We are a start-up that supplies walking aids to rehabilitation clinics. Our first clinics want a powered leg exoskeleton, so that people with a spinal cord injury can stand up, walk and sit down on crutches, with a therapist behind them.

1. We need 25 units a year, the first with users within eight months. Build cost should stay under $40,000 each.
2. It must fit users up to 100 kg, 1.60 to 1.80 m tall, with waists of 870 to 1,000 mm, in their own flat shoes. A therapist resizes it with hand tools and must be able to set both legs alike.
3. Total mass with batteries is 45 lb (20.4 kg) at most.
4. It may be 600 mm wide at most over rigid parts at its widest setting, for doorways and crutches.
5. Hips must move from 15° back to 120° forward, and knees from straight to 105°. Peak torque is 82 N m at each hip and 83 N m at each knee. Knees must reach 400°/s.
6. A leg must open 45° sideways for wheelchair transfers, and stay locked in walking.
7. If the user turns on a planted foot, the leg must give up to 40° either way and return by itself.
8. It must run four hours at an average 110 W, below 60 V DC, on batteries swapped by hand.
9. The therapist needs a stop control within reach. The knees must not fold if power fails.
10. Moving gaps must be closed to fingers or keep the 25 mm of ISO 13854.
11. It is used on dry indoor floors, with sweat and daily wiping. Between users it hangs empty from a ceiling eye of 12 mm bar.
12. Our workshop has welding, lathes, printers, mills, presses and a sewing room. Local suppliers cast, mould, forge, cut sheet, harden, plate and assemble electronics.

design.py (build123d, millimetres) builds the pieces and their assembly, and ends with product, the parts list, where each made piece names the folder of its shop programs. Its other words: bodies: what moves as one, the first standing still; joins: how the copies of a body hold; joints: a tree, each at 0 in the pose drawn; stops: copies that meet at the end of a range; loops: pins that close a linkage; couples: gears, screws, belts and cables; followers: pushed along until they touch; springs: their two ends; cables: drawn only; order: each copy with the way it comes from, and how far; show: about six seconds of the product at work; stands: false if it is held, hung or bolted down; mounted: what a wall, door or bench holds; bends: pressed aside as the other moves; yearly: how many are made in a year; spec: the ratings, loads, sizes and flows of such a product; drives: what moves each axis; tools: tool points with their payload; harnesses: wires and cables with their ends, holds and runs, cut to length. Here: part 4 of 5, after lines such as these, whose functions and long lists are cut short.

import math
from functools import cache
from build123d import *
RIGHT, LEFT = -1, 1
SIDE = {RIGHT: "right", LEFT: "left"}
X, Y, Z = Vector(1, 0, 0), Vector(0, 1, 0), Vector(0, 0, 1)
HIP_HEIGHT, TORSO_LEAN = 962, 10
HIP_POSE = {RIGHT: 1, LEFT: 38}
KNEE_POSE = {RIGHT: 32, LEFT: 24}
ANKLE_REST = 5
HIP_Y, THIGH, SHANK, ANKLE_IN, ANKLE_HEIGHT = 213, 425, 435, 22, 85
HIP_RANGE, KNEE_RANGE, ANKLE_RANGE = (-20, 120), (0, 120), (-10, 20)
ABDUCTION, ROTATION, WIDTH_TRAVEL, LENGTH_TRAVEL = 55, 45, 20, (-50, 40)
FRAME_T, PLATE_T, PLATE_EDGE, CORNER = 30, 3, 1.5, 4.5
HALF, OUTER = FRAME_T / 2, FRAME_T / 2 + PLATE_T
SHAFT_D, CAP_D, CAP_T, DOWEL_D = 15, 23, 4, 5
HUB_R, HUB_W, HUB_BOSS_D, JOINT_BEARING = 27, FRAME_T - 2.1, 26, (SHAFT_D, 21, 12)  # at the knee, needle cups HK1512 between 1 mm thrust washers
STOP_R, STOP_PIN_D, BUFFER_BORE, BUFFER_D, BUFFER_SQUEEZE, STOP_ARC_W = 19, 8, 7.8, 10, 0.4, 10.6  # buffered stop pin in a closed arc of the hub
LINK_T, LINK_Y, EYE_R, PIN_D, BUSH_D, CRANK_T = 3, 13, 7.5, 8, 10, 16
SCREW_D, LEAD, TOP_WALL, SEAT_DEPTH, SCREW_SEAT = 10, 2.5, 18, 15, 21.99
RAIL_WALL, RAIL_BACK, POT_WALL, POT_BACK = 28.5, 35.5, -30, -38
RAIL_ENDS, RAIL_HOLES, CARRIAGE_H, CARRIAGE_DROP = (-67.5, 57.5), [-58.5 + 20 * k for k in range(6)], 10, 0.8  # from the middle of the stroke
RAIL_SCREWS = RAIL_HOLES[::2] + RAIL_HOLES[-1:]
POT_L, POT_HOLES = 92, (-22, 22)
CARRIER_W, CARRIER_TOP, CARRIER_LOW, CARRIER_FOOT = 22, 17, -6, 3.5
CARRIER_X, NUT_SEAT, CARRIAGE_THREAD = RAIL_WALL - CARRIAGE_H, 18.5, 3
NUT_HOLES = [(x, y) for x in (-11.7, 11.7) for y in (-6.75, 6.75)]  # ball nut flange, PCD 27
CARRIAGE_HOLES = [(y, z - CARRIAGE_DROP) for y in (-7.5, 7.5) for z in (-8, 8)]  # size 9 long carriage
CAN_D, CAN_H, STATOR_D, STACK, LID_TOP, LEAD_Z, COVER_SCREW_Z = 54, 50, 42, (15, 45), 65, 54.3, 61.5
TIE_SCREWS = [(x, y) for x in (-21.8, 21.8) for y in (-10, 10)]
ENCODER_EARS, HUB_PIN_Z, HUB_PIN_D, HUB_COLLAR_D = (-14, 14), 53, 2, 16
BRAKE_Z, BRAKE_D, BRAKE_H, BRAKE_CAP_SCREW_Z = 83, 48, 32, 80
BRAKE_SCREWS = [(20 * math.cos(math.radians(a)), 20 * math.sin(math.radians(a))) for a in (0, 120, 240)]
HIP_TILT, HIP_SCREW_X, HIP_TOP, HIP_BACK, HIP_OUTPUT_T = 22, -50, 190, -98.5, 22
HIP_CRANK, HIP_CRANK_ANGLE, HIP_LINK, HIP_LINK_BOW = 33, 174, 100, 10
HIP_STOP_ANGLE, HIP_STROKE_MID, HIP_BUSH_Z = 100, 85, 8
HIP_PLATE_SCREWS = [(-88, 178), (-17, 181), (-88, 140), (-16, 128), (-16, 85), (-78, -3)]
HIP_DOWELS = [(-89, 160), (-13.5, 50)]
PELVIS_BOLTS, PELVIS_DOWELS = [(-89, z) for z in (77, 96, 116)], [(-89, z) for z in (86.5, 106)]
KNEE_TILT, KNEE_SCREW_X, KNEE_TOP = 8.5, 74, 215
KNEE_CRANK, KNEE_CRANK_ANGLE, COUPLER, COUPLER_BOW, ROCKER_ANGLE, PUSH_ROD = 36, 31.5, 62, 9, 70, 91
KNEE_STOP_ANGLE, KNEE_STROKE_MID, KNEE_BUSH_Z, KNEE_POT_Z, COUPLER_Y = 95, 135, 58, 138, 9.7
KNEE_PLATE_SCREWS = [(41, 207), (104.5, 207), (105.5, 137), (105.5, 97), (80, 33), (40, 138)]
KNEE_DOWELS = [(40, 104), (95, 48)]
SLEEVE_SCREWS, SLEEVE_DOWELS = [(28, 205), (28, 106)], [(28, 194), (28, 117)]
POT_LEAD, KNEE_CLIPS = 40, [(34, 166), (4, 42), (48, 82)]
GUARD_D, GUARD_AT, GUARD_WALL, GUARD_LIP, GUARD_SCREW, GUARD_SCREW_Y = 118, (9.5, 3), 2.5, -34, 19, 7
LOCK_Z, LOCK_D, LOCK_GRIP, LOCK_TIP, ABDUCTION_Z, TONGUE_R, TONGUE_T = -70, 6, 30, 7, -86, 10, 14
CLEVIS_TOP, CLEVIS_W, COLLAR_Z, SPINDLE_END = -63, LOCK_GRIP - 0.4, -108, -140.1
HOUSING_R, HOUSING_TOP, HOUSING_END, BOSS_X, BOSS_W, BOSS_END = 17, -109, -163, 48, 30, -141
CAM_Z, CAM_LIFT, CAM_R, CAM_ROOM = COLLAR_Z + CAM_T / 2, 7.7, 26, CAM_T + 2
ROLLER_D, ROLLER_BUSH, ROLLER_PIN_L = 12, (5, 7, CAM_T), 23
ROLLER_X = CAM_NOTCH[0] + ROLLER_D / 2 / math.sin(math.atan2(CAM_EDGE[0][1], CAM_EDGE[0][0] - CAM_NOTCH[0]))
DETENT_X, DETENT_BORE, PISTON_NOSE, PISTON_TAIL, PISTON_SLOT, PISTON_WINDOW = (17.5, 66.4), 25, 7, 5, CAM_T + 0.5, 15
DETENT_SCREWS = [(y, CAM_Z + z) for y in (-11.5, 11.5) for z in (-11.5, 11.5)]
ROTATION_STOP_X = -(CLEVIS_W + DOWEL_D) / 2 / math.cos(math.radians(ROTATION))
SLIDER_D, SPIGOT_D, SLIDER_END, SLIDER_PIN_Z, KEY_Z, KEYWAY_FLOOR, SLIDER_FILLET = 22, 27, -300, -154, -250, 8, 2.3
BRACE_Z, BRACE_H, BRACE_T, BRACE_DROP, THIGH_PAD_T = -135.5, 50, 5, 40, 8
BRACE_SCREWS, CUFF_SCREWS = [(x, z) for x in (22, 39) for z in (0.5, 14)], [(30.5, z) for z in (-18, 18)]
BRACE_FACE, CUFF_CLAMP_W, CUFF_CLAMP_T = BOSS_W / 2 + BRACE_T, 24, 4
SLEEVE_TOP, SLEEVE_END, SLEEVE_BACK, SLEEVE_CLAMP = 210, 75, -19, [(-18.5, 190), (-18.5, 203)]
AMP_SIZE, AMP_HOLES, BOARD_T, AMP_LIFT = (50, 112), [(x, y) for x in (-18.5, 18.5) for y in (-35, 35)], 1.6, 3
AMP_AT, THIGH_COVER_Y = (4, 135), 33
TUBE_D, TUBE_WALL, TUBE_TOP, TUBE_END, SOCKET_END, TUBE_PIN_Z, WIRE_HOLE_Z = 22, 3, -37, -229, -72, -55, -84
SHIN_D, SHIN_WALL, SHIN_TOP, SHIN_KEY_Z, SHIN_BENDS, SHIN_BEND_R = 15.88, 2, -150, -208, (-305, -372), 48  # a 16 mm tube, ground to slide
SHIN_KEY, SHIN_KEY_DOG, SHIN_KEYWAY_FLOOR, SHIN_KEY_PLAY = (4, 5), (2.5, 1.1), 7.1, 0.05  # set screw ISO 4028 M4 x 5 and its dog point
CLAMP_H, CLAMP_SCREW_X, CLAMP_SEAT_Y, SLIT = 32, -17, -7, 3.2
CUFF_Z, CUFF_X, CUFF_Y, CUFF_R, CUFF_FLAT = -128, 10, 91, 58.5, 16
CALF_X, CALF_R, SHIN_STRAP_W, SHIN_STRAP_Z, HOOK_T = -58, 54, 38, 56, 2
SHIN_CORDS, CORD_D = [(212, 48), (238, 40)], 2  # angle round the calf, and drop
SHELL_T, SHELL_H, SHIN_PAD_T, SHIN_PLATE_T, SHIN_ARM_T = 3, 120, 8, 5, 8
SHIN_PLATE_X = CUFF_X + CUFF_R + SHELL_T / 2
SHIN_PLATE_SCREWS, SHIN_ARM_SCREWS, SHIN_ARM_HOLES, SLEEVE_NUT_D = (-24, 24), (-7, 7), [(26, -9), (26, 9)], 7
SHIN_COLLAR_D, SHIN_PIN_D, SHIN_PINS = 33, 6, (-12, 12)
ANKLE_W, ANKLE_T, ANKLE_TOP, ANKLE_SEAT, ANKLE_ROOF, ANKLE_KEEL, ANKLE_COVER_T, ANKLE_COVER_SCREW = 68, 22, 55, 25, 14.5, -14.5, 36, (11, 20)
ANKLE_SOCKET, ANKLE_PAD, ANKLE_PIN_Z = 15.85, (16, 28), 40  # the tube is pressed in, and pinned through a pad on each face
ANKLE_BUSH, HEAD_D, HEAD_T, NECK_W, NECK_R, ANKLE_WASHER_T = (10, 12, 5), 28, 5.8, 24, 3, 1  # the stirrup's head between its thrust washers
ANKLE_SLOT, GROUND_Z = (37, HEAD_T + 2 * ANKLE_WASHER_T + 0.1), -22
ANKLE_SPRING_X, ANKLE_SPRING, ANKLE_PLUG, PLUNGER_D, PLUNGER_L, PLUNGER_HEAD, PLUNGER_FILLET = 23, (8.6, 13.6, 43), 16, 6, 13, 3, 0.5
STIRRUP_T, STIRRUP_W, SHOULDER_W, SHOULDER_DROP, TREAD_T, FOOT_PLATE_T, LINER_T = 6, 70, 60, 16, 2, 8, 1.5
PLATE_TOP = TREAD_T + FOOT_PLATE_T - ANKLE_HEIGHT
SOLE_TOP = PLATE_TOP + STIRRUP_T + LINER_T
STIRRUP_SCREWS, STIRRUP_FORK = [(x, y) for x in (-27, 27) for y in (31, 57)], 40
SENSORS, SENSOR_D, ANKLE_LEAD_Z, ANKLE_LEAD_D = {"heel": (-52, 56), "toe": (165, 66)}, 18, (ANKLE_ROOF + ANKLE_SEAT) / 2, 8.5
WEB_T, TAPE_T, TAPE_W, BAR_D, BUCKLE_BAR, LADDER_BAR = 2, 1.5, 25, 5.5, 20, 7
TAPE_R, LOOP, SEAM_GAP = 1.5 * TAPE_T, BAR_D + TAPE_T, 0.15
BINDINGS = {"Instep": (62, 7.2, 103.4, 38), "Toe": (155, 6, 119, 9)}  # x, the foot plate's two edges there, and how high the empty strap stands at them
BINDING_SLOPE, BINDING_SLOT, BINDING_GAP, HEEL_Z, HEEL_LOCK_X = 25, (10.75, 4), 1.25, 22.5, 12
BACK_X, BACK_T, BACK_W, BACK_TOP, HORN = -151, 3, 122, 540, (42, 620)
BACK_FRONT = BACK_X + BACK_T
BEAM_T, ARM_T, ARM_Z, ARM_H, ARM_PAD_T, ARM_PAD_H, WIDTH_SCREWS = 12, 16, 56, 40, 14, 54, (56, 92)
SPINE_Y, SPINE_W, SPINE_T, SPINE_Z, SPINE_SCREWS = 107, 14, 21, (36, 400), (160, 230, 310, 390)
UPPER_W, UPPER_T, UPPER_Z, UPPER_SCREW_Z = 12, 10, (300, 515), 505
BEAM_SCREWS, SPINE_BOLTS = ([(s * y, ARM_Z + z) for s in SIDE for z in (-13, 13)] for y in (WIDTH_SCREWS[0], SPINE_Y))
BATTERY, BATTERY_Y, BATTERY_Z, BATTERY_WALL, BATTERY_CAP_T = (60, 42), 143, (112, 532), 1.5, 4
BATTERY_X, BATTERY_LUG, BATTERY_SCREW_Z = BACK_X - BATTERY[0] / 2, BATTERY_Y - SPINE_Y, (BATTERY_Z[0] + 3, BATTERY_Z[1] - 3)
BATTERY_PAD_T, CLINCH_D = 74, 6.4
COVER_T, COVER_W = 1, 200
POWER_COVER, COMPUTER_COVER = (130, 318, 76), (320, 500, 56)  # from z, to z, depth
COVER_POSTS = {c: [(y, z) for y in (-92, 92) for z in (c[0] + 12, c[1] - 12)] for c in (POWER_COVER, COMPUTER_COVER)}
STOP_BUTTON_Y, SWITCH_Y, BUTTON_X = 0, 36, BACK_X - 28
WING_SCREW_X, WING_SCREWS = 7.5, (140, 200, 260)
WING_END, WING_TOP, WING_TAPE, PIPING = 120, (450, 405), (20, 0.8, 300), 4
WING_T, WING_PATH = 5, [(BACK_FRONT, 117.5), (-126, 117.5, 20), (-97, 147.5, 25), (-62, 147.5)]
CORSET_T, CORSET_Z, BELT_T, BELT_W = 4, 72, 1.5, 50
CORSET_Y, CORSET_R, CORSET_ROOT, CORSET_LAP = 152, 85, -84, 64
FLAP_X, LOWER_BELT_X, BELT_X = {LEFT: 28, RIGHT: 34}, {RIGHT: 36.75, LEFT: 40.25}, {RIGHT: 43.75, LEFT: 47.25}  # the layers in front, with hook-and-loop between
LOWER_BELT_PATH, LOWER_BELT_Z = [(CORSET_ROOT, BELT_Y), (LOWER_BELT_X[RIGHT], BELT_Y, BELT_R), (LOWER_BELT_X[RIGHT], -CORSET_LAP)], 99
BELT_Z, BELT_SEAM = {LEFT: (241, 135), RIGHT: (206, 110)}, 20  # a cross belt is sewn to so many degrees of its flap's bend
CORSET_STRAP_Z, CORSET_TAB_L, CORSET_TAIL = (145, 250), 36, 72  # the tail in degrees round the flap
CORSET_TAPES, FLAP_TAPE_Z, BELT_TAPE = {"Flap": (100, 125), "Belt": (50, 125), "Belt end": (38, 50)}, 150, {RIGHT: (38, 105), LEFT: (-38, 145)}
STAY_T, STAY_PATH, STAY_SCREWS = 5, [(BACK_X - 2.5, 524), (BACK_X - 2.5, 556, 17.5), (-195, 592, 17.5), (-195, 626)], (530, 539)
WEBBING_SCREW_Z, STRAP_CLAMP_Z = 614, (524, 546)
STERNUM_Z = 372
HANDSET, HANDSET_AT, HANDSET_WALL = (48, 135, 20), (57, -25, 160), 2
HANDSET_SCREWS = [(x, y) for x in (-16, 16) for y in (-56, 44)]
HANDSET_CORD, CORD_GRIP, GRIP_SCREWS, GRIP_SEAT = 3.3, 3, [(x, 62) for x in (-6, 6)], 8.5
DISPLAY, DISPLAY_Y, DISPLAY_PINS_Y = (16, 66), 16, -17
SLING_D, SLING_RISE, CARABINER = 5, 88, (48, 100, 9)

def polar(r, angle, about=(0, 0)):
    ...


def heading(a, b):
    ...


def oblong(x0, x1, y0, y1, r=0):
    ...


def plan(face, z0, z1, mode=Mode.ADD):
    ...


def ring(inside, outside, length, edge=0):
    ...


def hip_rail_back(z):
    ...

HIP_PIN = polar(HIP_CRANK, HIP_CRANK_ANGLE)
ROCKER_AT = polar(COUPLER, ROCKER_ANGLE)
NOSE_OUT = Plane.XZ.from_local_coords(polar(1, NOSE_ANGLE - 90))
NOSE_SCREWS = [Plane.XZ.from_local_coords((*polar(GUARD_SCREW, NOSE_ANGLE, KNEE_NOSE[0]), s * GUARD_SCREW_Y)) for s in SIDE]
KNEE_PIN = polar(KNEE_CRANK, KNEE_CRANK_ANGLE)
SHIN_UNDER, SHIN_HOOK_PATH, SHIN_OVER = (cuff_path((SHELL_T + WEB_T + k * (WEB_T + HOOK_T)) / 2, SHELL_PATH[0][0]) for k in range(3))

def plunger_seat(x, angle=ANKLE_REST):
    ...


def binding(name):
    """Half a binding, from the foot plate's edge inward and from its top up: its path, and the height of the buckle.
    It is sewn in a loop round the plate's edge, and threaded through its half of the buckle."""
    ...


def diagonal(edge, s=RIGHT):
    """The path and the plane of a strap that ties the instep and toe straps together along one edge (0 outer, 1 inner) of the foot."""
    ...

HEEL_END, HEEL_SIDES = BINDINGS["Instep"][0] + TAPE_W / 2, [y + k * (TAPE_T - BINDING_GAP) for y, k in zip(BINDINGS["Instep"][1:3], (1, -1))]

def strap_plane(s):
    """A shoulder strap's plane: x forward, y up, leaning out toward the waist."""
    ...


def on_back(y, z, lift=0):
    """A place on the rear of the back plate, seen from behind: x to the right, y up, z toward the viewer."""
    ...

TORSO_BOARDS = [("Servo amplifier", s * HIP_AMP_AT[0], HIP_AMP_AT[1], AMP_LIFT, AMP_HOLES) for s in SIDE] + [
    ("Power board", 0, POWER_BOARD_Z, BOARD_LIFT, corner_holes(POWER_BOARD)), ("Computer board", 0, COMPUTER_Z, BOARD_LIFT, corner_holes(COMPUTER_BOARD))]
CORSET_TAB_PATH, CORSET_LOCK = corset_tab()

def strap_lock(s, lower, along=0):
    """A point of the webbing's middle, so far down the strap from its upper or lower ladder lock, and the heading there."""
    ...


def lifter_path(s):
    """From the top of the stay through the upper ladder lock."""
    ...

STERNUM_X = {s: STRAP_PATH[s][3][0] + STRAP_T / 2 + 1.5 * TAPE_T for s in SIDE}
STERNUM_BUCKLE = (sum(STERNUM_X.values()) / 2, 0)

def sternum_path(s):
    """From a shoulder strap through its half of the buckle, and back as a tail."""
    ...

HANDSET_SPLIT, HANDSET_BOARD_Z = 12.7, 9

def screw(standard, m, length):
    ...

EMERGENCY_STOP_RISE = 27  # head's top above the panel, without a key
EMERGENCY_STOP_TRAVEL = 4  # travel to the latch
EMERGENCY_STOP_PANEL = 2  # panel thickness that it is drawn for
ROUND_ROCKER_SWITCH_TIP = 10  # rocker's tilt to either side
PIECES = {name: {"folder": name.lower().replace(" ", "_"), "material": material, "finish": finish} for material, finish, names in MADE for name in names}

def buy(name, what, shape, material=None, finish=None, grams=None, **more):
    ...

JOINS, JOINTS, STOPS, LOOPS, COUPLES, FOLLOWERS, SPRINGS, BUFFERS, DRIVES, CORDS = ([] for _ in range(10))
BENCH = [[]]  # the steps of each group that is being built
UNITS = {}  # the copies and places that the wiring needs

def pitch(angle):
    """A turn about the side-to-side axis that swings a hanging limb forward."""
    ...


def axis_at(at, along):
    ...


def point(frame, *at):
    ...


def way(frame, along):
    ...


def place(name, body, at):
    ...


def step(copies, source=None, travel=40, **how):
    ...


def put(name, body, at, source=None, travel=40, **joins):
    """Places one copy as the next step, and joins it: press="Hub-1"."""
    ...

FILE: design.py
def pair(names, bodies, at, source=None, travel=40):
    """The fixed and the moving part of a bought unit."""
    copies = [place(name, body, at) for name, body in zip(names, bodies)]
    step(copies, source, travel)
    return copies


def bearing(name, outer_body, inner_body, at, source, travel=40):
    return pair([f"{name} outer ring", f"{name} inner ring"], [outer_body, inner_body], at, source, travel)

def screws(kind, m, length, body, frame, spots, locked=True):
    """Screws at (place of the head's seat, way out), as one step for each way out. Walking shakes them, so they get thread lock,
    except in or near plastics that it would harm, and in the clamps that are set for each wearer."""
    standard = {"Cap": "ISO4762", "Button": "ISO7380", "Countersunk": "ISO10642", "Set": "ISO4026", "Tapping": "TAPPING"}[kind]
    size = f"{'' if kind == 'Tapping' else 'M'}{m}x{length}"
    name = f"{kind} screw {size}" + ", thread lock" * locked
    buy(name, f"{standard} {size}", lambda: screw(standard, m, length), finish="stainless steel" if (kind, m, length) in (("Button", 5, 8), ("Button", 3, 25)) else "blackened steel")
    copies = [place(name, body, frame * axis_at(at, out)) for at, out in spots]
    for out in {tuple(out) for _, out in spots}:
        step([c for c, spot in zip(copies, spots) if tuple(spot[1]) == out], way(frame, Vector(out)), length + 2)
    return copies


def lay_on(name, body, frame, spots, out):
    """Nuts or washers on one face, as one step."""
    step([place(name, body, frame * axis_at(at, out)) for at in spots], way(frame, out), 12)


def webbing_screws(length, frame, spots, out, body="torso"):
    lay_on("Webbing washer", body, frame, spots, out)
    screws("Button", 4, length, body, frame, [(Vector(at) + out, out) for at in spots])


def dowel(d, length, body, frame, middle, out, into):
    name = f"Dowel {d}x{length}"
    buy(name, f"hardened dowel pin {d} m6 x {length}, steel", lambda: ring(0, d, length, 0.08 * d), "hardened steel, 60 HRC", "ground steel", round(0.00616 * d * d * length, 1))
    return put(name, body, frame * axis_at(Vector(middle) - out * length / 2, out), way(frame, out), length + 5, press=into)


def begin():
    BENCH.append([])


def finish(name, source=None, travel=60, **how):
    steps = BENCH.pop()
    BENCH[-1].append({"group": name, "steps": steps})
    step(["@" + name], source, travel, **how)


def joint(name, kind, on, moves, frame, at, along, span=None, **more):
    JOINTS.append({"name": name, "type": kind, "on": on, "moves": moves, "at": point(frame, *at), "axis": way(frame, along), **({"range": [round(v, 3) for v in span]} if span else {}), **more})


def flat_link(frame, a, b, y):
    """The place of a link that runs from a to b."""
    return frame * Pos(a[0], y, a[1]) * pitch(heading(a, b)) * Plane.XZ.location


def bushed_link(name, body, at, length, source):
    begin()
    copy = put(name, body, at)
    for x in (0, length):
        put("Link bush", body, at * Pos(x, 0, -LINK_T / 2), way(at, Z), 10, press=copy)
    finish(copy + " bushed", source, 30)


def nut_height(screw_x, pin, length):
    return pin[1] + math.sqrt(length**2 - (screw_x - pin[0]) ** 2)


def screw_unit(kind, name, body, frame, unit, motor, nut_z, travel, middle, pot_z, bush_z, rail_back):
    """Rail, nut, screw, bearings, motor, sensors and brake of one drive. Heights count from the top of the frame."""
    slide, rotor, up, carrier_at = name + " nut", name + " rotor", way(unit, Z), unit * Pos(0, 0, nut_z)
    put("Screw end bush", body, unit * Pos(0, 0, bush_z - 6), up, 12, press=frame)
    begin()
    step([place("Guide rail", body, unit * Pos(0, 0, middle)), place("Guide carriage", slide, carrier_at)])
    carrier = put("Nut carrier", slide, carrier_at, way(unit, -X))
    screws("Cap", 3, 6, slide, carrier_at, [((CARRIER_X - CARRIER_FOOT, y, z), -X) for y, z in CARRIAGE_HOLES])
    nut = put(f"{kind} ball nut", slide, carrier_at, up)
    screws("Cap", 4, 10, slide, carrier_at, [((x, y, CARRIER_TOP + 5), Z) for x, y in NUT_HOLES])
    finish(name + " guide", way(unit, Y), 40)
    screws("Countersunk", 3, 12, body, unit, [((RAIL_BACK, 0, middle + z), X) for z in RAIL_SCREWS if rail_back(z) == RAIL_BACK])
    screws("Countersunk", 3, 25, body, unit, [((rail_back(z), 0, middle + z), X) for z in RAIL_SCREWS if rail_back(z) > RAIL_BACK])
    pot = place("Potentiometer", body, unit * Pos(0, 0, pot_z))
    step([pot, place("Potentiometer wiper", slide, carrier_at)], way(unit, Y), 30)
    screws("Countersunk", 3, 12, body, unit, [((POT_BACK, 0, pot_z + z), -X) for z in POT_HOLES])
    spindle = put(f"{kind} ball screw", rotor, motor, up, 200)  # its end journal enters the nut's transfer sleeve and pushes it out
    outer, inner = bearing("Screw bearing", body, rotor, motor * Pos(0, 0, -SEAT_DEPTH), up, 130)
    put("Thrust sleeve", rotor, motor * Pos(0, 0, -8), up, 130)
    washers = ["Thrust bearing housing washer", "Thrust bearing shaft washer"]
    pair(washers, [body, rotor], motor * Rot(180, 0, 0), up, 130)
    begin()
    can = put("Motor can", body, motor)
    coil = put("Motor stator", body, motor, up, 60, glue=can)
    finish(name + " can", up, 130)
    pair(washers, [body, rotor], motor * Pos(0, 0, 4), up, 130)
    put("Lock nut, thread lock", rotor, motor * Pos(0, 0, 9), up, 130)
    begin()
    hub = put("Rotor hub", rotor, motor)
    magnets = put("Motor rotor", rotor, motor * Pos(0, 0, STACK[0]), way(unit, -Z), glue=hub)
    finish(name + " hub", up, 130)
    put("Rotor pin", rotor, motor * axis_at((0, HUB_COLLAR_D / 2, HUB_PIN_Z), Y), way(motor, Y), 30, press=[hub, spindle])
    begin()
    lid = put("Motor lid", body, motor)
    put("Motor lead bush", body, motor * axis_at((-CAN_D / 2, 0, LEAD_Z), -X), way(motor, -X), 12, press=lid)
    top_outer, top_inner = bearing("Rotor bearing", body, rotor, motor * Pos(0, 0, 58), way(unit, -Z))
    finish(name + " lid", up, 70)
    screws("Cap", 3, 70, body, motor, [((x, y, LID_TOP), Z) for x, y in TIE_SCREWS])
    sensor, code = place("Motor encoder", body, motor), place("Encoder disc", rotor, motor * Pos(0, 0, LID_TOP + 2.2))
    step([sensor, code], up, 50)
    screws("Cap", 2, 8, body, motor, [((0, y, LID_TOP + 2), Z) for y in ENCODER_EARS])
    put("Brake stand", body, motor, up, 50)
    holding, lining = pair(["Motor brake", "Motor brake disc"], [body, rotor], motor, up)
    screws("Cap", 3, 55, body, motor, [((x, y, BRAKE_Z + BRAKE_H), Z) for x, y in BRAKE_SCREWS])
    # the screw's journals are ground to k5, and drawn at their nominal size
    JOINS.extend([[outer, frame, "press"], [inner, spindle, "press"], [top_outer, lid, "press"], [top_inner, spindle, "press"], [code, spindle, "press"], [lining, spindle, "press"]])
    joint(slide, "slide", body, slide, carrier_at, (RAIL_WALL - 4, 0, -CARRIAGE_DROP), Z, travel)
    joint(rotor, "hinge", body, rotor, motor, (0, 0, -11), Z)
    COUPLES.append({"follows": rotor, "drive": slide, "ratio": -360 / LEAD, "between": [spindle, nut], "unit": True})
    UNITS[name] = {"motor": motor, "unit": unit, "stator": coil, "rotor": magnets, "encoder": sensor, "pot": pot, "pot_z": pot_z, "screw": spindle, "frame": frame, "can": can, "brake": holding}


def output_group(name, moves, at, pin):
    """An output with its crank pin."""
    output = put(name, moves, at)
    BUFFERS.append([f"Stop buffer-{len(BUFFERS) + 1}", output])
    put("Link pin", moves, at * axis_at((pin[0], 0.2 - HALF, pin[1]), Y), way(at, Y), press=output)
    return output


def close_side(name, body, at, s, spots, pins=()):
    plate = put(name, body, at, way(at, s * Y), press=pins)
    screws("Countersunk", 3, 8, body, at, [((x, s * OUTER, z), s * Y) for x, z in spots])
    return plate


def cap_shaft(body, at, where, out, cap="Shaft cap"):
    put(cap, body, at * axis_at(where, out), way(at, out), 30)
    screws("Countersunk", 5, 12, body, at, [(Vector(where) + out * CAP_T, out)])


def shaft_and_stop(shaft, body, at, s, plate, angle):
    put(shaft, body, at * axis_at((0, 0, 0), Y), way(at, s * Y))
    cap_shaft(body, at, (0, -s * OUTER, 0), -s * Y)
    x, z = polar(STOP_R, angle)
    pin = dowel(STOP_PIN_D, 36, body, at, (x, 0, z), s * Y, plate)
    put("Stop buffer", body, at * axis_at((x, 0.5 - HALF, z), Y), way(at, s * Y))
    return pin


TORSO = Pos(0, 0, HIP_HEIGHT) * pitch(-TORSO_LEAN)
HIP_AT = {s: TORSO * Pos(0, s * HIP_Y, 0) * pitch(HIP_TILT) for s in SIDE}
THIGH_AT = {s: TORSO * Pos(0, s * HIP_Y, 0) * pitch(HIP_POSE[s]) for s in SIDE}
SLEEVE_AT = {s: THIGH_AT[s] * Pos(0, 0, -THIGH) for s in SIDE}
KNEE_AT = {s: SLEEVE_AT[s] * pitch(-KNEE_TILT) for s in SIDE}
SHANK_AT = {s: SLEEVE_AT[s] * pitch(-KNEE_POSE[s]) for s in SIDE}
ANKLE_AT = {s: SHANK_AT[s] * Pos(0, -s * ANKLE_IN, -SHANK) for s in SIDE}
FOOT_AT = {s: ANKLE_AT[s] * pitch(ANKLE_REST) for s in SIDE}
SPUN = {RIGHT: Rot(0, 0, 0), LEFT: Rot(0, 0, 180)}  # pieces drawn for the right leg serve the left turned round
FLIPPED = {RIGHT: Rot(0, 0, 0), LEFT: Rot(180, 0, 0)}  # or upside down


def hip_drive(s):
    hand, at, out = SIDE[s], HIP_AT[s], way(HIP_AT[s], s * Y)
    name, body, moves, links = f"{hand} hip", f"{hand} pelvis", f"{hand} hip arm", f"{hand} hip link"
    crank = lambda angle: polar(HIP_CRANK, HIP_CRANK_ANGLE - HIP_TILT + angle)
    height = lambda angle: nut_height(HIP_SCREW_X, crank(angle), HIP_LINK)
    pin, nut = crank(HIP_POSE[s]), (HIP_SCREW_X, height(HIP_POSE[s]))
    motor = at * Pos(HIP_SCREW_X, 0, HIP_TOP)
    frame = put("Hip frame", body, at)
    for x, z in HIP_DOWELS:
        dowel(DOWEL_D, 36, body, at, (x, 0, z), s * Y, frame)
    screw_unit("Hip", name, body, frame, motor * Rot(0, 0, 180), motor, nut[1] - HIP_TOP, [height(a) - nut[1] for a in HIP_RANGE[::-1]],
               HIP_STROKE_MID - HIP_TOP, HIP_STROKE_MID - HIP_TOP, HIP_BUSH_Z - HIP_TOP, lambda z: hip_rail_back(HIP_STROKE_MID + z))
    begin()
    output = output_group(f"Hip output {hand}", moves, THIGH_AT[s], HIP_PIN)
    for k in SIDE:
        put("Hip bush", moves, THIGH_AT[s] * axis_at((0, k * HUB_W / 2, 0), k * Y), way(at, k * Y), press=output)
    put("Pivot bush", moves, THIGH_AT[s] * axis_at((-5, 0, ABDUCTION_Z), X), way(THIGH_AT[s], X), press=output)
    put("Hip drum", moves, THIGH_AT[s], way(THIGH_AT[s], (Z - X * 2).normalized()), glue=output)  # the fins reach past the top of the hub
    finish(name + " output", way(at, (X - Z).normalized()))
    bushed_link("Hip link", links, flat_link(at, nut, pin, -s * LINK_Y), HIP_LINK, way(at, -s * Y))
    inner = close_side(f"Hip inner plate {hand}", body, at, -s, HIP_PLATE_SCREWS)
    stop = shaft_and_stop("Hip shaft", body, at, s, inner, HIP_STOP_ANGLE)
    bushed_link("Hip link", links, flat_link(at, nut, pin, s * LINK_Y), HIP_LINK, out)
    close_side(f"Hip outer plate {hand}", body, at, s, HIP_PLATE_SCREWS, [stop])
    cap_shaft(body, at, (0, s * OUTER, 0), s * Y)
    joint(name, "hinge", body, moves, at, (0, 0, 0), -Y, [a - HIP_POSE[s] for a in HIP_RANGE])
    joint(links, "hinge", moves, links, at, (pin[0], 0, pin[1]), -Y)
    LOOPS.append({"between": [links, name + " nut"], "at": point(at, nut[0], 0, nut[1]), "axis": way(at, -Y)})
    # The lever changes with the angle. This torque holds from 20 to 60 degrees; the peak is 41 N m at -20, 70 at 0, 69 at 90 and 47 at 120
    DRIVES.append({"joint": name, "by": [UNITS[name]["stator"], UNITS[name]["rotor"]], "rated": 30, "peak": 82, "speed": 854, "brake": True})


def knee_drive(s):
    hand, at, out, inward = SIDE[s], KNEE_AT[s], way(KNEE_AT[s], s * Y), way(KNEE_AT[s], -s * Y)
    name, body, moves = f"{hand} knee", f"{hand} thigh", f"{hand} shank"
    rods, rocker, couplers = (f"{name} {part}" for part in ("push rod", "rocker", "coupler"))
    crank = lambda angle, about: polar(KNEE_CRANK, KNEE_CRANK_ANGLE + KNEE_TILT - angle, about)
    height = lambda angle: nut_height(KNEE_SCREW_X, crank(angle, ROCKER_AT), PUSH_ROD)
    pin, tip, nut = crank(KNEE_POSE[s], (0, 0)), crank(KNEE_POSE[s], ROCKER_AT), (KNEE_SCREW_X, height(KNEE_POSE[s]))
    motor = at * Pos(KNEE_SCREW_X, 0, KNEE_TOP)
    frame = put("Knee frame", body, at)
    for x, z in KNEE_DOWELS:
        dowel(DOWEL_D, 36, body, at, (x, 0, z), s * Y, frame)
    screw_unit("Knee", name, body, frame, motor, motor, nut[1] - KNEE_TOP, [height(a) - nut[1] for a in KNEE_RANGE[::-1]],
               KNEE_STROKE_MID - KNEE_TOP, KNEE_POT_Z - KNEE_TOP, KNEE_BUSH_Z - KNEE_TOP, lambda z: RAIL_BACK)
    bushed_link("Knee push rod", rods, flat_link(at, nut, tip, -s * LINK_Y), PUSH_ROD, inward)
    inner = close_side(f"Knee plate {SIDE[-s]}", body, at, -s, KNEE_PLATE_SCREWS)
    begin()
    sleeve = put(f"Thigh sleeve {hand}", body, SLEEVE_AT[s])
    for x, z in SLEEVE_DOWELS:
        dowel(DOWEL_D, 36, body, at, (x, 0, z), s * Y, sleeve)
    finish(name + " sleeve", out)
    screws("Countersunk", 3, 8, body, at, [((x, -s * OUTER, z), -s * Y) for x, z in SLEEVE_SCREWS])
    stop = shaft_and_stop("Joint shaft", body, at, s, inner, KNEE_STOP_ANGLE)
    pivot = put("Rocker pin", body, at * axis_at((ROCKER_AT[0], -OUTER, ROCKER_AT[1]), Y), out, press=inner)
    put("Joint washer", body, at * axis_at((0, -s * HALF, 0), s * Y), out)
    begin()
    output = output_group("Knee output", moves, SHANK_AT[s], KNEE_PIN)
    for k in SIDE:
        cup, _ = pair(["Joint bearing cup", "Joint bearing needles"], [moves, body], SHANK_AT[s] * axis_at((0, k * (HUB_W / 2 - 0.3), 0), -k * Y), way(at, k * Y))
        JOINS.append([cup, output, "press"])
    put("Knee drum", moves, SHANK_AT[s], way(SHANK_AT[s] * pitch(KNEE_CRANK_ANGLE), X), 60, glue=output)
    bushed_link("Knee coupler", couplers, flat_link(at, pin, tip, -s * COUPLER_Y), COUPLER, inward)
    begin()
    lever_at = flat_link(at, ROCKER_AT, tip, 0)
    lever = put("Knee rocker", rocker, lever_at)
    put("Link pin", rocker, lever_at * Pos(KNEE_CRANK, 0, 0.2 - HALF), out, press=lever)
    for k in SIDE:
        put("Pivot bush", rocker, lever_at * axis_at((0, 0, k * 4.5), k * Z), way(lever_at, k * Z), press=lever)
    finish(rocker, out)
    bushed_link("Knee coupler", couplers, flat_link(at, pin, tip, s * COUPLER_Y), COUPLER, out)
    for k in SIDE:
        put("Link spacer", moves, at * axis_at((pin[0], k * 11.3, pin[1]), k * Y), way(at, k * Y), 15)
    finish(name + " output", out)
    put("Joint washer", body, at * axis_at((0, s * HALF, 0), -s * Y), out)
    bushed_link("Knee push rod", rods, flat_link(at, nut, tip, s * LINK_Y), PUSH_ROD, out)
    put("Knee shield", body, at, out)
    UNITS[name]["plate"] = close_side(f"Knee plate {hand}", body, at, s, KNEE_PLATE_SCREWS + SLEEVE_SCREWS, [stop, pivot])
    put("Sensor lead bush", body, at * axis_at((KNEE_SCREW_X + POT_WALL + 4, s * OUTER, KNEE_POT_Z + POT_LEAD), s * Y), out, 10, press=UNITS[name]["plate"])
    cap_shaft(body, at, (0, s * OUTER, 0), s * Y)
    put("Knee guard", body, at, way(at, NOSE_OUT), 70)
    screws("Button", 3, 8, body, at, [(spot + NOSE_OUT * GUARD_WALL, NOSE_OUT) for spot in NOSE_SCREWS], locked=False)
    joint(name, "hinge", body, moves, at, (0, 0, 0), Y, [a - KNEE_POSE[s] for a in KNEE_RANGE])
    joint(couplers, "hinge", moves, couplers, at, (pin[0], 0, pin[1]), Y)
    joint(rocker, "hinge", body, rocker, at, (ROCKER_AT[0], 0, ROCKER_AT[1]), Y)
    joint(rods, "hinge", rocker, rods, at, (tip[0], 0, tip[1]), Y)
    LOOPS.append({"between": [couplers, rocker], "at": point(at, tip[0], 0, tip[1]), "axis": way(at, Y)})
    LOOPS.append({"between": [rods, name + " nut"], "at": point(at, nut[0], 0, nut[1]), "axis": way(at, Y)})
    # This torque holds from 22 to 97 degrees; the straight knee has 55 N m
    DRIVES.append({"joint": name, "by": [UNITS[name]["stator"], UNITS[name]["rotor"]], "rated": 30, "peak": 83, "speed": 894, "brake": True})


def mount_board(name, body, at, lift, holes, screwed, base):
    """A board on spacers; an amplifier also lies on a thermal pad."""
    up, spacer = way(at, Z), f"Board spacer {lift}"
    buy(spacer, f"aluminium round spacer M3 x {lift}, plain, outside 6", lambda: ring(3.2, 6, lift), "aluminium", "aluminium", 0.055 * lift)
    if name == "Servo amplifier":
        put("Thermal pad", body, at, up, 20, glue=base)
    step([place(spacer, body, at * Pos(x, y, -lift)) for x, y in holes], up, 20)
    copy = put(name, body, at, up, 20)
    screws("Button", 3, 10 if body != "torso" else 8 if lift == AMP_LIFT else 12, body, at, [((x, y, BOARD_T), Z) for x, y in screwed])
    return copy


def rotation_joint(s):
    """Clevis, rotation housing, slider and thigh brace."""
    hand, at = SIDE[s], THIGH_AT[s]
    clevis_body, body, piston_body, roller_body = f"{hand} clevis", f"{hand} upper thigh", f"{hand} detent", f"{hand} detent roller"
    up, down, ahead, inward = way(at, Z), way(at, -Z), way(at, X), way(at, -s * Y)
    housing = put("Rotation housing", body, at)
    put("Spindle bush", body, at * Pos(0, 0, HOUSING_TOP), up, press=housing)
    put("Spindle bush", body, at * axis_at((0, 0, SPINDLE_END + 1.1), -Z), down, press=housing)
    clevis = place("Clevis spindle", clevis_body, at)
    step([clevis], up, turn={"at": point(at, 0, 0, CAM_Z), "axis": up, "angle": 180})  # it goes in with the cam's flat back to the barrel
    stop = dowel(DOWEL_D, 16, body, at, (ROTATION_STOP_X, 0, HOUSING_TOP - 1), Z, housing)
    cap_shaft(clevis_body, at, (0, 0, SPINDLE_END), -Z, "Spindle cap")
    begin()
    roller_at = at * Pos(ROLLER_X, 0, COLLAR_Z)
    roller = put("Detent roller", roller_body, roller_at)
    put("Roller bush", roller_body, roller_at, up, 12, press=roller)
    piston = put("Detent piston", piston_body, at * Plane((ROLLER_X, 0, CAM_Z), x_dir=Z, z_dir=X).location, ahead, 20)
    put("Roller pin", piston_body, at * Pos(ROLLER_X, 0, CAM_Z - ROLLER_PIN_L / 2), up, 28, press=piston)
    finish(piston_body, ahead, 55)
    seat = ROLLER_X + PISTON_TAIL
    spring = put("Detent spring", body, at * axis_at((seat, 0, CAM_Z), X), ahead, 50)
    put("Detent cover", body, at, ahead, 15)
    screws("Button", 3, 12, body, at, [((DETENT_X[1] + PLATE_T, y, z), X) for y, z in DETENT_SCREWS])
    put("Thigh slider", body, at * SPUN[s], down, press=housing)
    dowel(DOWEL_D, 32, body, at, (0, 0, SLIDER_PIN_Z), -X, housing)
    brace_at = at * Pos(0, 0, BRACE_Z)
    brace = put(f"Thigh brace {hand}", body, brace_at, inward)
    screws("Countersunk", 5, 14, body, brace_at, [((x, -s * BRACE_FACE, z), -s * Y) for x, z in BRACE_SCREWS])
    put(f"Thigh pad {hand}", body, brace_at, way(at, Vector(-1, -s, 0).normalized()), 30, glue=brace)
    joint(f"{hand} rotation", "hinge", clevis_body, body, at, (0, 0, HOUSING_TOP - 6), Z, (-ROTATION, ROTATION), holds_by=[roller, clevis])
    joint(piston_body, "slide", body, piston_body, at, (seat - 2, 0, CAM_Z), X, (0, CAM_LIFT))
    joint(roller_body, "hinge", piston_body, roller_body, at, (ROLLER_X, 0, CAM_Z), Z)
    STOPS.extend({"joint": f"{hand} rotation", "at": a, "between": [clevis, stop]} for a in (-ROTATION, ROTATION))
    FOLLOWERS.append({"joint": piston_body, "between": [roller, clevis], "toward": -1})
    SPRINGS.append({"copy": spring, "from": [piston_body, point(at, seat, 0, CAM_Z)], "to": [body, point(at, DETENT_X[1], 0, CAM_Z)]})
    return clevis


def pull_cord(body, top, drop):
    """A cord that hangs from the lower shin strap, with an eye under its cord lock."""
    put("Cord lock", body, top * Pos(0, 0, -drop - 10), [0, 0, -1], 20)
    route = [(0, 0, -Z), (0, drop + 8, -Z), (4.5, drop + 21, -Z), (0, drop + 26, -X), (-4.5, drop + 21, Z), (0, drop + 8, Z)]
    CORDS.append({"d": CORD_D, "finish": "black fabric", "through": [[body, point(top, x, 0, -z), list(along)] for x, z, along in route]})


def shin_brace(s, tube):
    body, at = f"{SIDE[s]} shank", SHANK_AT[s] * Pos(0, 0, CUFF_Z) * FLIPPED[s]
    begin()
    arm = put("Shin arm", body, at)
    put("Shin plate", body, at, way(at, -X), 20)
    face = SHIN_PLATE_X + SHIN_PLATE_T
    screws("Countersunk", 4, 12, body, at, [((face + SHIN_ARM_T, CUFF_Y + y, 0), X) for y in SHIN_ARM_SCREWS])
    shell = put("Shin shell", body, at, way(at, Z), 100)
    lay_on("Sleeve nut", body, at, [(SHIN_PLATE_X - SHELL_T, CUFF_Y, z) for z in SHIN_PLATE_SCREWS], -X)  # flat toward the shin
    screws("Button", 5, 8, body, at, [((face, CUFF_Y, z), X) for z in SHIN_PLATE_SCREWS], locked=False)
    put("Shin pad", body, at, way(at, Z), 150, glue=shell)
    for k in SIDE:
        put("Shin patch", body, at * Pos(0, CUFF_Y, 0) * FLIPPED[k], way(at, Z), 90, glue=shell)
    finish(f"{SIDE[s]} shin brace", way(SHANK_AT[s], -Z), 130)
    JOINS.append([arm, tube, "glue"])
    for z in SHIN_PINS:
        dowel(SHIN_PIN_D, 8, body, at, (0, 4 - SHIN_COLLAR_D / 2, z), -Y, arm)
    for k in SIDE:
        strap = put("Shin strap", body, at * Pos(0, 0, k * SHIN_STRAP_Z), "wound", glue=shell)
        put("Shin hook-and-loop", body, at * Pos(0, 0, k * SHIN_STRAP_Z), "wound", sew=strap)
    for angle, drop in SHIN_CORDS:
        x, y = polar(CALF_R, angle, (CALF_X + CALF_R, SHIN_OVER[0][1] + CALF_R))
        pull_cord(body, Pos(*point(SHANK_AT[s], x, -s * y, CUFF_Z - SHIN_STRAP_Z - SHIN_STRAP_W / 2)), drop)


def ankle_and_foot(s, n):
    hand, at, foot_at = SIDE[s], ANKLE_AT[s], FOOT_AT[s]
    body, foot, up, sole_up = f"{hand} lower shank", f"{hand} foot", way(at, Z), way(foot_at, Z)
    layer = lambda z: foot_at * Pos(0, 0, z) * FLIPPED[s]
    stirrup = put("Stirrup", foot, foot_at * SPUN[s])
    put("Ankle bush", foot, foot_at * axis_at((0, -ANKLE_BUSH[2] / 2, 0), Y), way(at, s * Y), press=stirrup)
    plate = put(f"Foot plate {hand}", foot, foot_at * Pos(0, 0, PLATE_TOP - FOOT_PLATE_T / 2), way(foot_at, -Z))
    screws("Countersunk", 5, 14, foot, foot_at, [((x, -s * y, PLATE_TOP - FOOT_PLATE_T), -Z) for x, y in STIRRUP_SCREWS])
    put("Tread", foot, layer(TREAD_T / 2 - ANKLE_HEIGHT), way(foot_at, -Z), glue=plate)
    midsole = put("Midsole", foot, layer(PLATE_TOP + STIRRUP_T / 2), sole_up, 20, glue=plate)
    for x, y in SENSORS.values():
        put("Foot sensor", foot, foot_at * Pos(x, -s * y, PLATE_TOP), sole_up, 20, glue=plate)
    for k in SIDE:
        put("Ankle washer", body, at * SPUN[k] * Pos(0, ANKLE_SLOT[1] / 2 - ANKLE_WASHER_T, 0), way(at, -k * Y), 10)
    begin()
    housing = put("Ankle housing", body, at)
    put("Ankle collar", body, at, up, 15)
    put("Shank inner tube", body, SHANK_AT[s] * SPUN[s], up, 50, press=housing)
    for k in SIDE:
        dowel(SHIN_PIN_D, 8, body, at, (0, k * (ANKLE_PAD[1] / 2 - 4), ANKLE_PIN_Z), k * Y, housing)
    finish(f"{hand} ankle housing", up, 40)
    put("Ankle pin", body, at * axis_at((0, -ANKLE_T / 2, 0), Y), way(at, s * Y), 30, press=housing)
    put("Ankle lead bush", body, at * axis_at((0, s * ANKLE_T / 2, ANKLE_LEAD_Z), s * Y), way(at, s * Y), 10, press=housing)
    for x, end in ((ANKLE_SPRING_X, "toe"), (-ANKLE_SPRING_X, "heel")):
        plunger, z = f"{hand} {end} plunger", plunger_seat(x)
        plug_z = z + PLUNGER_HEAD + ANKLE_SPRING[2]
        copy = put("Ankle plunger", plunger, at * Pos(x, 0, z), up, 75)
        spring = put("Ankle spring", body, at * Pos(x, 0, z + PLUNGER_HEAD), up, 60)
        screws("Set", ANKLE_PLUG, 10, body, at, [((x, 0, plug_z + 10), Z)])
        joint(plunger, "slide", body, plunger, at, (x, 0, z - 4), Z, (0, max(plunger_seat(x, a) for a in ANKLE_RANGE) + 0.2 - z))
        STOPS.append({"joint": plunger, "at": 0, "between": [copy, housing]})
        FOLLOWERS.append({"joint": plunger, "between": [copy, stirrup], "toward": -1})
        SPRINGS.append({"copy": spring, "from": [plunger, point(at, x, 0, z + PLUNGER_HEAD)], "to": [body, point(at, x, 0, plug_z)]})
    for k in SIDE:
        put("Ankle cover", body, at * SPUN[k], way(at, -k * Y), 25)
    screws("Countersunk", 3, 12, body, at, [((k * ANKLE_COVER_SCREW[0], k * ANKLE_COVER_T / 2, ANKLE_COVER_SCREW[1]), k * Y) for k in SIDE])
    joint(f"{hand} ankle", "hinge", body, foot, at, (0, 0, 0), -Y, [a - ANKLE_REST for a in ANKLE_RANGE])
    STOPS.extend({"joint": f"{hand} ankle", "at": a - ANKLE_REST, "between": [stirrup, housing]} for a in ANKLE_RANGE)


def buckle(body, at, straps):
    """A shut buckle; straps (name, place, joins) are threaded through its socket and its plug."""
    halves = [place("Buckle socket", body, at), place("Buckle plug", body, at * Rot(0, 0, 180))]
    step(halves, way(at, Z), 20)
    return [threaded(body, half, *strap) for half, strap in zip(halves, straps)]


def threaded(body, fitting, name, at, joins):
    strap = put(name, body, at, "wound", **joins)
    JOINS.append([strap, fitting, "tie"])
    return strap


def bindings(s, n):
    foot, at = f"{SIDE[s]} foot", FOOT_AT[s]
    put("Sole liner", foot, at * Pos(0, 0, SOLE_TOP - LINER_T / 2) * FLIPPED[s], way(at, Z), 15, glue=f"Midsole-{n}")
    halves = {}
    for name, (x, y0, y1, _) in BINDINGS.items():
        straps = [(f"{name} strap", at * Pos(x, -s * y, PLATE_TOP) * SPUN[k] * Plane.YZ.location, {"tie": f"Foot plate {SIDE[s]}-1"}) for y, k in ((y0, s), (y1, -s))]
        halves[name] = buckle(foot, at * Pos(x, -s * (y0 + y1) / 2, PLATE_TOP + binding(name)[1]) * Rot(0, 0, 90 * s), straps)
    for edge, name in enumerate(("outer", "inner")):
        put(f"Diagonal strap {name}", foot, at * diagonal(edge, s)[1].location, "wound", sew=[straps[edge] for straps in halves.values()])
    heel_at = at * Pos(0, 0, PLATE_TOP + HEEL_Z) * FLIPPED[s]
    lock = put("Ladder lock", foot, heel_at * Plane((HEEL_LOCK_X, HEEL_SIDES[1] + LOOP / 2, 0), x_dir=-X, z_dir=Y).location, way(heel_at, Y), 15)
    put("Heel strap", foot, heel_at, "wound", sew=halves["Instep"][0], tie=lock)
    put("Heel tab", foot, heel_at, "wound", sew=[halves["Instep"][1], lock])


def leg(s, n):
    """Everything under one hip; n numbers the copies of which each leg has one."""
    hand, thigh, sleeve, shank = SIDE[s], THIGH_AT[s], SLEEVE_AT[s], SHANK_AT[s]
    begin()
    clevis = rotation_joint(s)
    finish(f"{hand} rotation joint", way(thigh, -Z))
    put("Link pin", f"{hand} clevis", thigh * axis_at((-CLEVIS_W / 2, 0, ABDUCTION_Z), X), way(thigh, -X), CLEVIS_W + 2, press=clevis)
    lock_at = thigh * axis_at((CLEVIS_W / 2, 0, LOCK_Z), X)  # its knob is in front, where nothing closes on it
    lock = put("Lock pin", f"{hand} lock", lock_at, way(thigh, X), LOCK_GRIP + LOCK_TIP + 1)
    output = f"Hip output {hand}-1"
    joint(f"{hand} abduction", "hinge", f"{hand} hip arm", f"{hand} clevis", thigh, (0, 0, ABDUCTION_Z), s * X, (0, ABDUCTION), after={f"{hand} lock": LOCK_GRIP}, holds_by=[lock, output])
    joint(f"{hand} lock", "slide", f"{hand} clevis", f"{hand} lock", lock_at, (0, 0, -4), Z, (0, LOCK_GRIP), comes_out=True, holds_by=[lock, clevis])
    STOPS.extend({"joint": f"{hand} abduction", "at": a, "between": [output, clevis]} for a in (0, ABDUCTION))

    body = f"{hand} thigh"
    begin()
    knee_drive(s)
    board_at = sleeve * Plane((AMP_AT[0], s * (HALF + AMP_LIFT), AMP_AT[1]), x_dir=-s * X, z_dir=s * Y).location
    UNITS[f"{hand} knee"]["board"] = mount_board("Servo amplifier", body, board_at, AMP_LIFT, AMP_HOLES, [(-s * x, y) for x, y in AMP_HOLES[::3]], f"Thigh sleeve {hand}-1")
    finish(f"{hand} knee drive", way(thigh, -Z), 100)
    key, = screws("Set", 5, 6, body, sleeve, [((0, -s * 14.3, THIGH + KEY_Z), -s * Y)])
    screws("Cap", 5, 20, body, sleeve, [((x, -s * (HALF - 5), z), -s * Y) for x, z in SLEEVE_CLAMP], locked=False)
    joint(f"{hand} thigh length", "slide", f"{hand} upper thigh", body, sleeve, (0, 0, 180), -Z, LENGTH_TRAVEL, holds_by=[f"Thigh sleeve {hand}-1", f"Thigh slider-{n}"])
    STOPS.extend({"joint": f"{hand} thigh length", "at": v, "between": [key, f"Thigh slider-{n}"]} for v in LENGTH_TRAVEL)

    body, down = f"{hand} shank", way(shank, -Z)
    tube = put("Shank outer tube", body, shank * SPUN[s], down, glue=f"Knee output-{n}")
    dowel(4, 28, body, shank, (0, 0, TUBE_PIN_Z), s * Y, f"Knee output-{n}")
    shin_brace(s, tube)
    clamp = put("Shank clamp", body, shank * Pos(0, 0, TUBE_END), down, clamp=tube)
    begin()
    ankle_and_foot(s, n)
    finish(f"{hand} lower leg", down, 110)
    key_at = shank * axis_at((0, -s * (SHIN_KEYWAY_FLOOR + SHIN_KEY_PLAY + SHIN_KEY[1]), SHIN_KEY_Z), -s * Y)
    key = put("Shank key screw, thread lock", body, key_at, way(shank, -s * Y), SHIN_KEY[1] + 2)
    screws("Cap", 5, 16, body, shank, [((CLAMP_SCREW_X, CLAMP_SEAT_Y, TUBE_END + k * CLAMP_H / 4), -Y) for k in SIDE], locked=False)
    joint(f"{hand} shank length", "slide", body, f"{hand} lower shank", shank, (0, 0, -200), -Z, LENGTH_TRAVEL, holds_by=[clamp, f"Shank inner tube-{n}"])
    STOPS.extend({"joint": f"{hand} shank length", "at": v, "between": [key, f"Shank inner tube-{n}"]} for v in LENGTH_TRAVEL)


AHEAD, BEHIND, ABOVE = way(TORSO, X), way(TORSO, -X), way(TORSO, Z)
BUTTON_AT, SWITCH_AT = (TORSO * Pos(BUTTON_X, y, COMPUTER_COVER[1]) for y in (STOP_BUTTON_Y, SWITCH_Y))
HANDSET_PLACE = TORSO * Pos(*HANDSET_AT) * pitch(TORSO_LEAN + 2) * Plane.YZ.location

def torso_frame():
    plate = put("Back plate", "torso", TORSO)
    put("Pelvis beam", "torso", TORSO, BEHIND)
    screws("Countersunk", 3, 12, "torso", TORSO, [((BACK_FRONT, y, z), X) for y, z in BEAM_SCREWS])
    step([place("Spine rail", "torso", TORSO * Pos(BACK_FRONT, s * SPINE_Y, 0)) for s in SIDE], AHEAD)
    screws("Cap", 5, 20, "torso", TORSO, [((BACK_X - BEAM_T + 5.5, y, z), -X) for y, z in SPINE_BOLTS])
    screws("Button", 4, 12, "torso", TORSO, [((BACK_X, s * SPINE_Y, z), -X) for s in SIDE for z in SPINE_SCREWS[:2]])
    step([place("Upper rail", "torso", TORSO * Pos(BACK_X, s * SPINE_Y, 0)) for s in SIDE], BEHIND)
    screws("Button", 4, 20, "torso", TORSO, [((BACK_X - UPPER_T, s * SPINE_Y, z), -X) for s in SIDE for z in SPINE_SCREWS[2:]])
    screws("Countersunk", 3, 8, "torso", TORSO, [((BACK_FRONT, s * SPINE_Y, UPPER_SCREW_Z), X) for s in SIDE])
    for s in SIDE:
        put("Clinch nut", "torso", TORSO * axis_at((BACK_FRONT, s * SPINE_Y, BATTERY_SCREW_Z[1]), X), AHEAD, 12, press=plate)
    for name, y, z, lift, holes in TORSO_BOARDS:
        mount_board(name, "torso", TORSO * on_back(y, z, lift) * Rot(0, 0, 180 * (lift == AMP_LIFT)), lift, holes, holes, plate)
    for s, hand in SIDE.items():
        at = TORSO * Pos(BATTERY_X, s * BATTERY_Y, 0)
        begin()
        case = put("Battery case", "torso", at)
        put(f"Battery foot {hand}", "torso", at * Pos(0, 0, BATTERY_Z[0]), way(at, -Z), glue=case)
        pack = put("Battery pack", "torso", at, ABOVE, 430)
        put("Battery pad", "torso", at * Pos(0, 0, BATTERY_Z[1] - BATTERY_PAD_T), ABOVE, 80, glue=pack)
        put(f"Battery lid {hand}", "torso", at * Pos(0, 0, BATTERY_Z[1]) * Rot(180, 0, 0), ABOVE, glue=case)
        finish(f"{hand} battery", BEHIND)
    step([place("Battery screw", "torso", TORSO * axis_at((BACK_X - 8, s * SPINE_Y, z), -X)) for s in SIDE for z in BATTERY_SCREW_Z], BEHIND, 20)


def pelvis(s):
    hand = SIDE[s]
    body, back = f"{hand} pelvis", BACK_X - BEAM_T - ARM_T
    begin()
    hip_drive(s)
    for x, z in PELVIS_DOWELS:
        dowel(6, 20, body, HIP_AT[s], (x, -s * (HALF + 2), z), -s * Y, UNITS[f"{hand} hip"]["frame"])
    arm = put(f"Pelvis arm {hand}", body, TORSO, way(TORSO, -s * Y))
    screws("Cap", 6, 35, body, HIP_AT[s], [((x, -s * (OUTER + ARM_PAD_T), z), -s * Y) for x, z in PELVIS_BOLTS])
    finish(f"{hand} hip drive", BEHIND, 30)
    lay_on("Width washer", "torso", TORSO, [(back, s * y, ARM_Z) for y in WIDTH_SCREWS], -X)
    bolts = screws("Cap", 6, 30, "torso", TORSO, [((back - 3, s * y, ARM_Z), -X) for y in WIDTH_SCREWS], locked=False)
    joint(f"{hand} width", "slide", "torso", body, TORSO, (back + ARM_T / 2, s * 80, ARM_Z), s * Y, (-WIDTH_TRAVEL, WIDTH_TRAVEL), holds_by=[arm, "Pelvis beam-1"])
    STOPS.extend({"joint": f"{hand} width", "at": v, "between": [arm, bolt]} for v, bolt in zip((WIDTH_TRAVEL, -WIDTH_TRAVEL), bolts))


def covers():
    for s, hand in SIDE.items():
        hip, knee, thigh = UNITS[f"{hand} hip"]["motor"], UNITS[f"{hand} knee"]["motor"], f"{hand} thigh"
        for name, body, at, r, z in (("Hip motor cap", f"{hand} pelvis", hip, 29.2, COVER_SCREW_Z), ("Knee motor shroud", thigh, knee, 29.25, COVER_SCREW_Z), ("Brake cap", thigh, knee, 26.25, BRAKE_CAP_SCREW_Z)):
            put(name, body, at, way(at, Z), 80 if name == "Brake cap" else 125)
            screws("Button", 3, 6, body, at, [((0, k * r, z), k * Y) for k in SIDE])
        put(f"Thigh cover {hand}", thigh, SLEEVE_AT[s], way(TORSO, s * Y), 30)
        screws("Button", 3, 25, thigh, SLEEVE_AT[s], [((AMP_AT[0] + x, s * THIGH_COVER_Y, AMP_AT[1] + z), s * Y) for x, z in AMP_HOLES[1:3]])
    for name, cover in (("Power cover", POWER_COVER), ("Computer cover", COMPUTER_COVER)):
        step([place(name + " post", "torso", TORSO * on_back(y, z)) for y, z in COVER_POSTS[cover]], BEHIND, 10)
        screws("Button", 4, 8, "torso", TORSO, [((BACK_FRONT, y, z), X) for y, z in COVER_POSTS[cover]])
        if cover == POWER_COVER:
            put(name, "torso", TORSO, BEHIND, 90)
        else:
            begin()
            lid = put(name, "torso", TORSO)
            pair(["Stop button body", "Stop button head"], ["torso", "stop button"], BUTTON_AT, ABOVE)
            put("Stop button nut", "torso", BUTTON_AT * Pos(0, 0, EMERGENCY_STOP_PANEL - COVER_T), way(TORSO, -Z), 30)
            put("Stop button contacts", "torso", BUTTON_AT, way(TORSO, -Z), 30)
            switch, _ = pair(["Main switch body", "Main switch rocker"], ["torso", "main switch"], SWITCH_AT, ABOVE)
            JOINS.append([switch, lid, "snap"])
            joint("stop button", "slide", "torso", "stop button", BUTTON_AT, (0, 0, EMERGENCY_STOP_RISE), -Z, (0, EMERGENCY_STOP_TRAVEL))
            joint("main switch", "hinge", "torso", "main switch", SWITCH_AT, (0, 0, 0), -X, (0, 2 * ROUND_ROCKER_SWITCH_TIP))
            finish("computer cover", BEHIND, 70)
        screws("Button", 4, 8, "torso", TORSO, [((BACK_X - cover[2], y, z), -X) for y, z in COVER_POSTS[cover]])


def harness():
    pad = put("Back pad", "torso", TORSO, AHEAD, glue="Back plate-1")
    cover = put("Back pad cover", "torso", TORSO, AHEAD, glue=pad)
    put("Back pad piping", "torso", TORSO, "wound", sew=cover)
    webs = []
    for n, (s, hand) in enumerate(SIDE.items(), 1):
        at = TORSO * strap_plane(s)
        # the battery band is a hook-and-loop strap
        put("Battery band", "torso", TORSO * Pos(BATTERY_X, s * BATTERY_Y, 345) * FLIPPED[-s], "wound", glue=f"Battery case-{n}")
        put("Battery patch", "torso", TORSO * Pos(BATTERY_X, s * (BATTERY_Y + (BATTERY[1] + HOOK_T) / 2), 490), way(TORSO, s * Y), 10, glue=f"Battery case-{n}")
        wing = put(f"Side wing {hand}", "torso", TORSO, "wound", sew=cover)
        put(f"Wing piping {hand}", "torso", TORSO, "wound", sew=wing)
        slope = Pos(*WING_PATH[1][:2]) * Rot(0, 0, heading(*WING_PATH[1:3])) * Pos(WING_TAPE[0], -(WING_T + WING_TAPE[1]) / 2)
        put("Wing tape", "torso", TORSO * Pos(0, 0, WING_END + WING_TAPE[2] / 2) * FLIPPED[-s] * slope, "wound", sew=wing)
        webbing_screws(12, TORSO, [(BACK_FRONT + WING_SCREW_X, s * (WING_PATH[0][1] + WING_T / 2), z) for z in WING_SCREWS], s * Y)
        strap = put(f"Shoulder strap {hand}", "torso", at, "wound")
        put("Strap clamp", "torso", at, AHEAD, 15)
        put("Strap stay", "torso", at, BEHIND)
        screws("Cap", 4, 14, "torso", at, [((BACK_X - STAY_T, z, 0), -X) for z in STAY_SCREWS])
        put(f"Shoulder pad {hand}", "torso", at, "wound", glue=strap)
        locks = []
        for lower in (False, True):
            spot, down = strap_lock(s, lower)
            lock_at = at * Plane((*polar(LOOP / 2, down + 90, spot), 0), x_dir=(*polar(2 * lower - 1, down), 0), z_dir=(*polar(1, down + 90), 0)).location
            locks.append(put("Ladder lock", "torso", lock_at, way(lock_at, Z), 15))
        webs.append(web := put(f"Shoulder webbing {hand}", "torso", at, "wound", sew=[strap, *locks]))
        put(f"Load lifter {hand}", "torso", at, "wound")
        webbing_screws(8, at, [(lifter_path(s)[0][0] - TAPE_T / 2, WEBBING_SCREW_Z, 0)], -X)
        put(f"Adjusting strap {hand}", "torso", at, "wound", sew=cover, tie=locks[1])
        put("Shoulder D-ring", "torso", at * Plane((STERNUM_X[s] - TAPE_T / 2 + 2.02, 412, 0), x_dir=-Y, z_dir=X).location, AHEAD, 15, sew=web)
    at = TORSO * Pos(0, 0, STERNUM_Z)
    halves = [(f"Sternum strap {hand}", at, {"sew": web}) for hand, web in zip(SIDE.values(), webs)]
    buckle("torso", at * Pos(*STERNUM_BUCKLE) * Rot(0, 0, heading(STERNUM_BUCKLE, sternum_path(RIGHT)[1])) * Rot(-90, 0, 0) * Pos(0, 0, LOOP / 2), halves)


def corset():
    """Each flap hangs on its wing by two straps, which set the girth; flaps and belts close in front on hook-and-loop."""
    flaps, lower, crossed = {}, {}, {}
    for s, hand in SIDE.items():
        flaps[s] = put(f"Corset flap {hand}", "torso", TORSO, "wound")
        for z in CORSET_STRAP_Z:
            at = TORSO * Pos(0, 0, z) * FLIPPED[-s]
            lock = put("Ladder lock", "torso", at * Plane((*CORSET_LOCK, 0), x_dir=X, z_dir=Y).location, way(at, Y), 8)
            put("Corset tab", "torso", at, "wound", sew=[f"Side wing {hand}-1", lock])
            put("Corset strap", "torso", at, "wound", sew=flaps[s], tie=lock)
        lower[s] = put("Lower belt", "torso", TORSO * Pos(LOWER_BELT_X[s] - LOWER_BELT_X[RIGHT], 0, LOWER_BELT_Z) * FLIPPED[-s], "wound", sew=flaps[s])
        crossed[s] = put(f"Cross belt {hand}", "torso", TORSO, "wound", sew=flaps[s])
    under = (BELT_T + HOOK_T) / 2
    for name, spot, cloths in (("Flap", (sum(FLAP_X.values()) / 2, 0, FLAP_TAPE_Z), flaps.values()), ("Belt", (LOWER_BELT_X[LEFT] - under, 0, LOWER_BELT_Z), lower.values()),
                               ("Belt end", (BELT_X[RIGHT] - under, *BELT_TAPE[RIGHT]), (lower[LEFT], crossed[RIGHT])), ("Belt end", (BELT_X[LEFT] - under, *BELT_TAPE[LEFT]), crossed.values())):
        put(f"{name} hook-and-loop", "torso", TORSO * Pos(*spot), "wound", sew=list(cloths))
    for s, x, z, strap in [(LEFT, LOWER_BELT_X[LEFT], LOWER_BELT_Z, lower[LEFT]), *[(s, BELT_X[s], BELT_Z[s][1], crossed[s]) for s in SIDE]]:
        put("D-ring", "torso", TORSO * Plane((x + BELT_T / 2 + 2.02, s * (4 - CORSET_LAP), z), x_dir=-s * Y, z_dir=X).location, AHEAD, 15, sew=strap)


def thigh_cuff(s):
    hand, at = SIDE[s], THIGH_AT[s] * Pos(0, 0, BRACE_Z)
    body = f"{hand} upper thigh"
    strap = put(f"Thigh strap {hand}", body, at, "wound", tie=f"Thigh brace {hand}-1")
    put(f"Thigh tongue {hand}", body, at, way(at, -Z), 55, sew=strap)
    put("Thigh hook-and-loop", body, at * Pos(0, 0, -BRACE_DROP) * FLIPPED[s], "wound", sew=strap)
    put("Cuff clamp", body, at * FLIPPED[s], way(at, -s * Y), 20)
    screws("Countersunk", 4, 10, body, at, [((x, -s * (BRACE_FACE + WEB_T + CUFF_CLAMP_T), z), -s * Y) for x, z in CUFF_SCREWS])


def handset():
    at, up, down = HANDSET_PLACE, way(HANDSET_PLACE, Z), way(HANDSET_PLACE, -Z)
    buy("Handset display", "OLED display module 70 x 20, 128 x 32, I2C, 3.3 V", display, "glass", "#10161c glass", 7)
    begin()
    face = put("Handset front", "handset", at)
    put("Handset display", "handset", at, down, 20, glue=face)
    put("Handset keypad", "handset", at, down, 20)
    put("Handset board", "handset", at * Pos(0, 0, HANDSET_BOARD_Z), down, 20)
    put("Handset back", "handset", at, down, 20)
    screws("Tapping", 2.2, 9.5, "handset", at, [((x, y, 6), -Z) for x, y in HANDSET_SCREWS] + [((x, y, GRIP_SEAT), -Z) for x, y in GRIP_SCREWS], locked=False)
    finish("handset", up, 30)
    joint("handset", "ball", "torso", "handset", at, (0, HANDSET[1] / 2, HANDSET_SPLIT), Y, slack=True)


def display():
    with BuildPart() as part:
        plan(oblong(-10, 10, DISPLAY_Y - 35, DISPLAY_Y + 35), 15.5, 18)
        plan(oblong(-5.1, 5.1, DISPLAY_PINS_Y - 1.25, DISPLAY_PINS_Y + 1.25), HANDSET_BOARD_Z + BOARD_T, 15.5)  # pin header
    return part.part


def hanger():
    eye = Pos(*point(TORSO, BACK_X + BACK_T / 2, 0, HORN[1] + 9.6))
    hook = put("Carabiner", "torso", eye * Pos(0, 0, SLING_RISE + 1), [0, 0, 1])
    put("Hanging sling", "torso", eye, "wound", tie=["Back plate-1", hook])


# ---------------------------------------------------------------- wiring
HARNESSES = []
COLOURS = {"+5V": "red", "+3V3": "orange", "+12V": "red", "GND": "black", "PHASE_U": "black", "PHASE_V": "black", "PHASE_W": "black"}


def spots(frame, *places):
    return [point(frame, *at) for at in places]


def plug(board_copy, ref, **more):
    return {"board": board_copy, "ref": ref, **more}


def end(copy, by, frame, at, out, row, **more):
    return {"on": copy, "by": by, "at": point(frame, *at), "out": way(frame, out), "row": way(frame, row), **more}


def hold(frame, at, along, **how):
    return {**how, "at": point(frame, *at), "along": way(frame, Vector(along).normalized())}
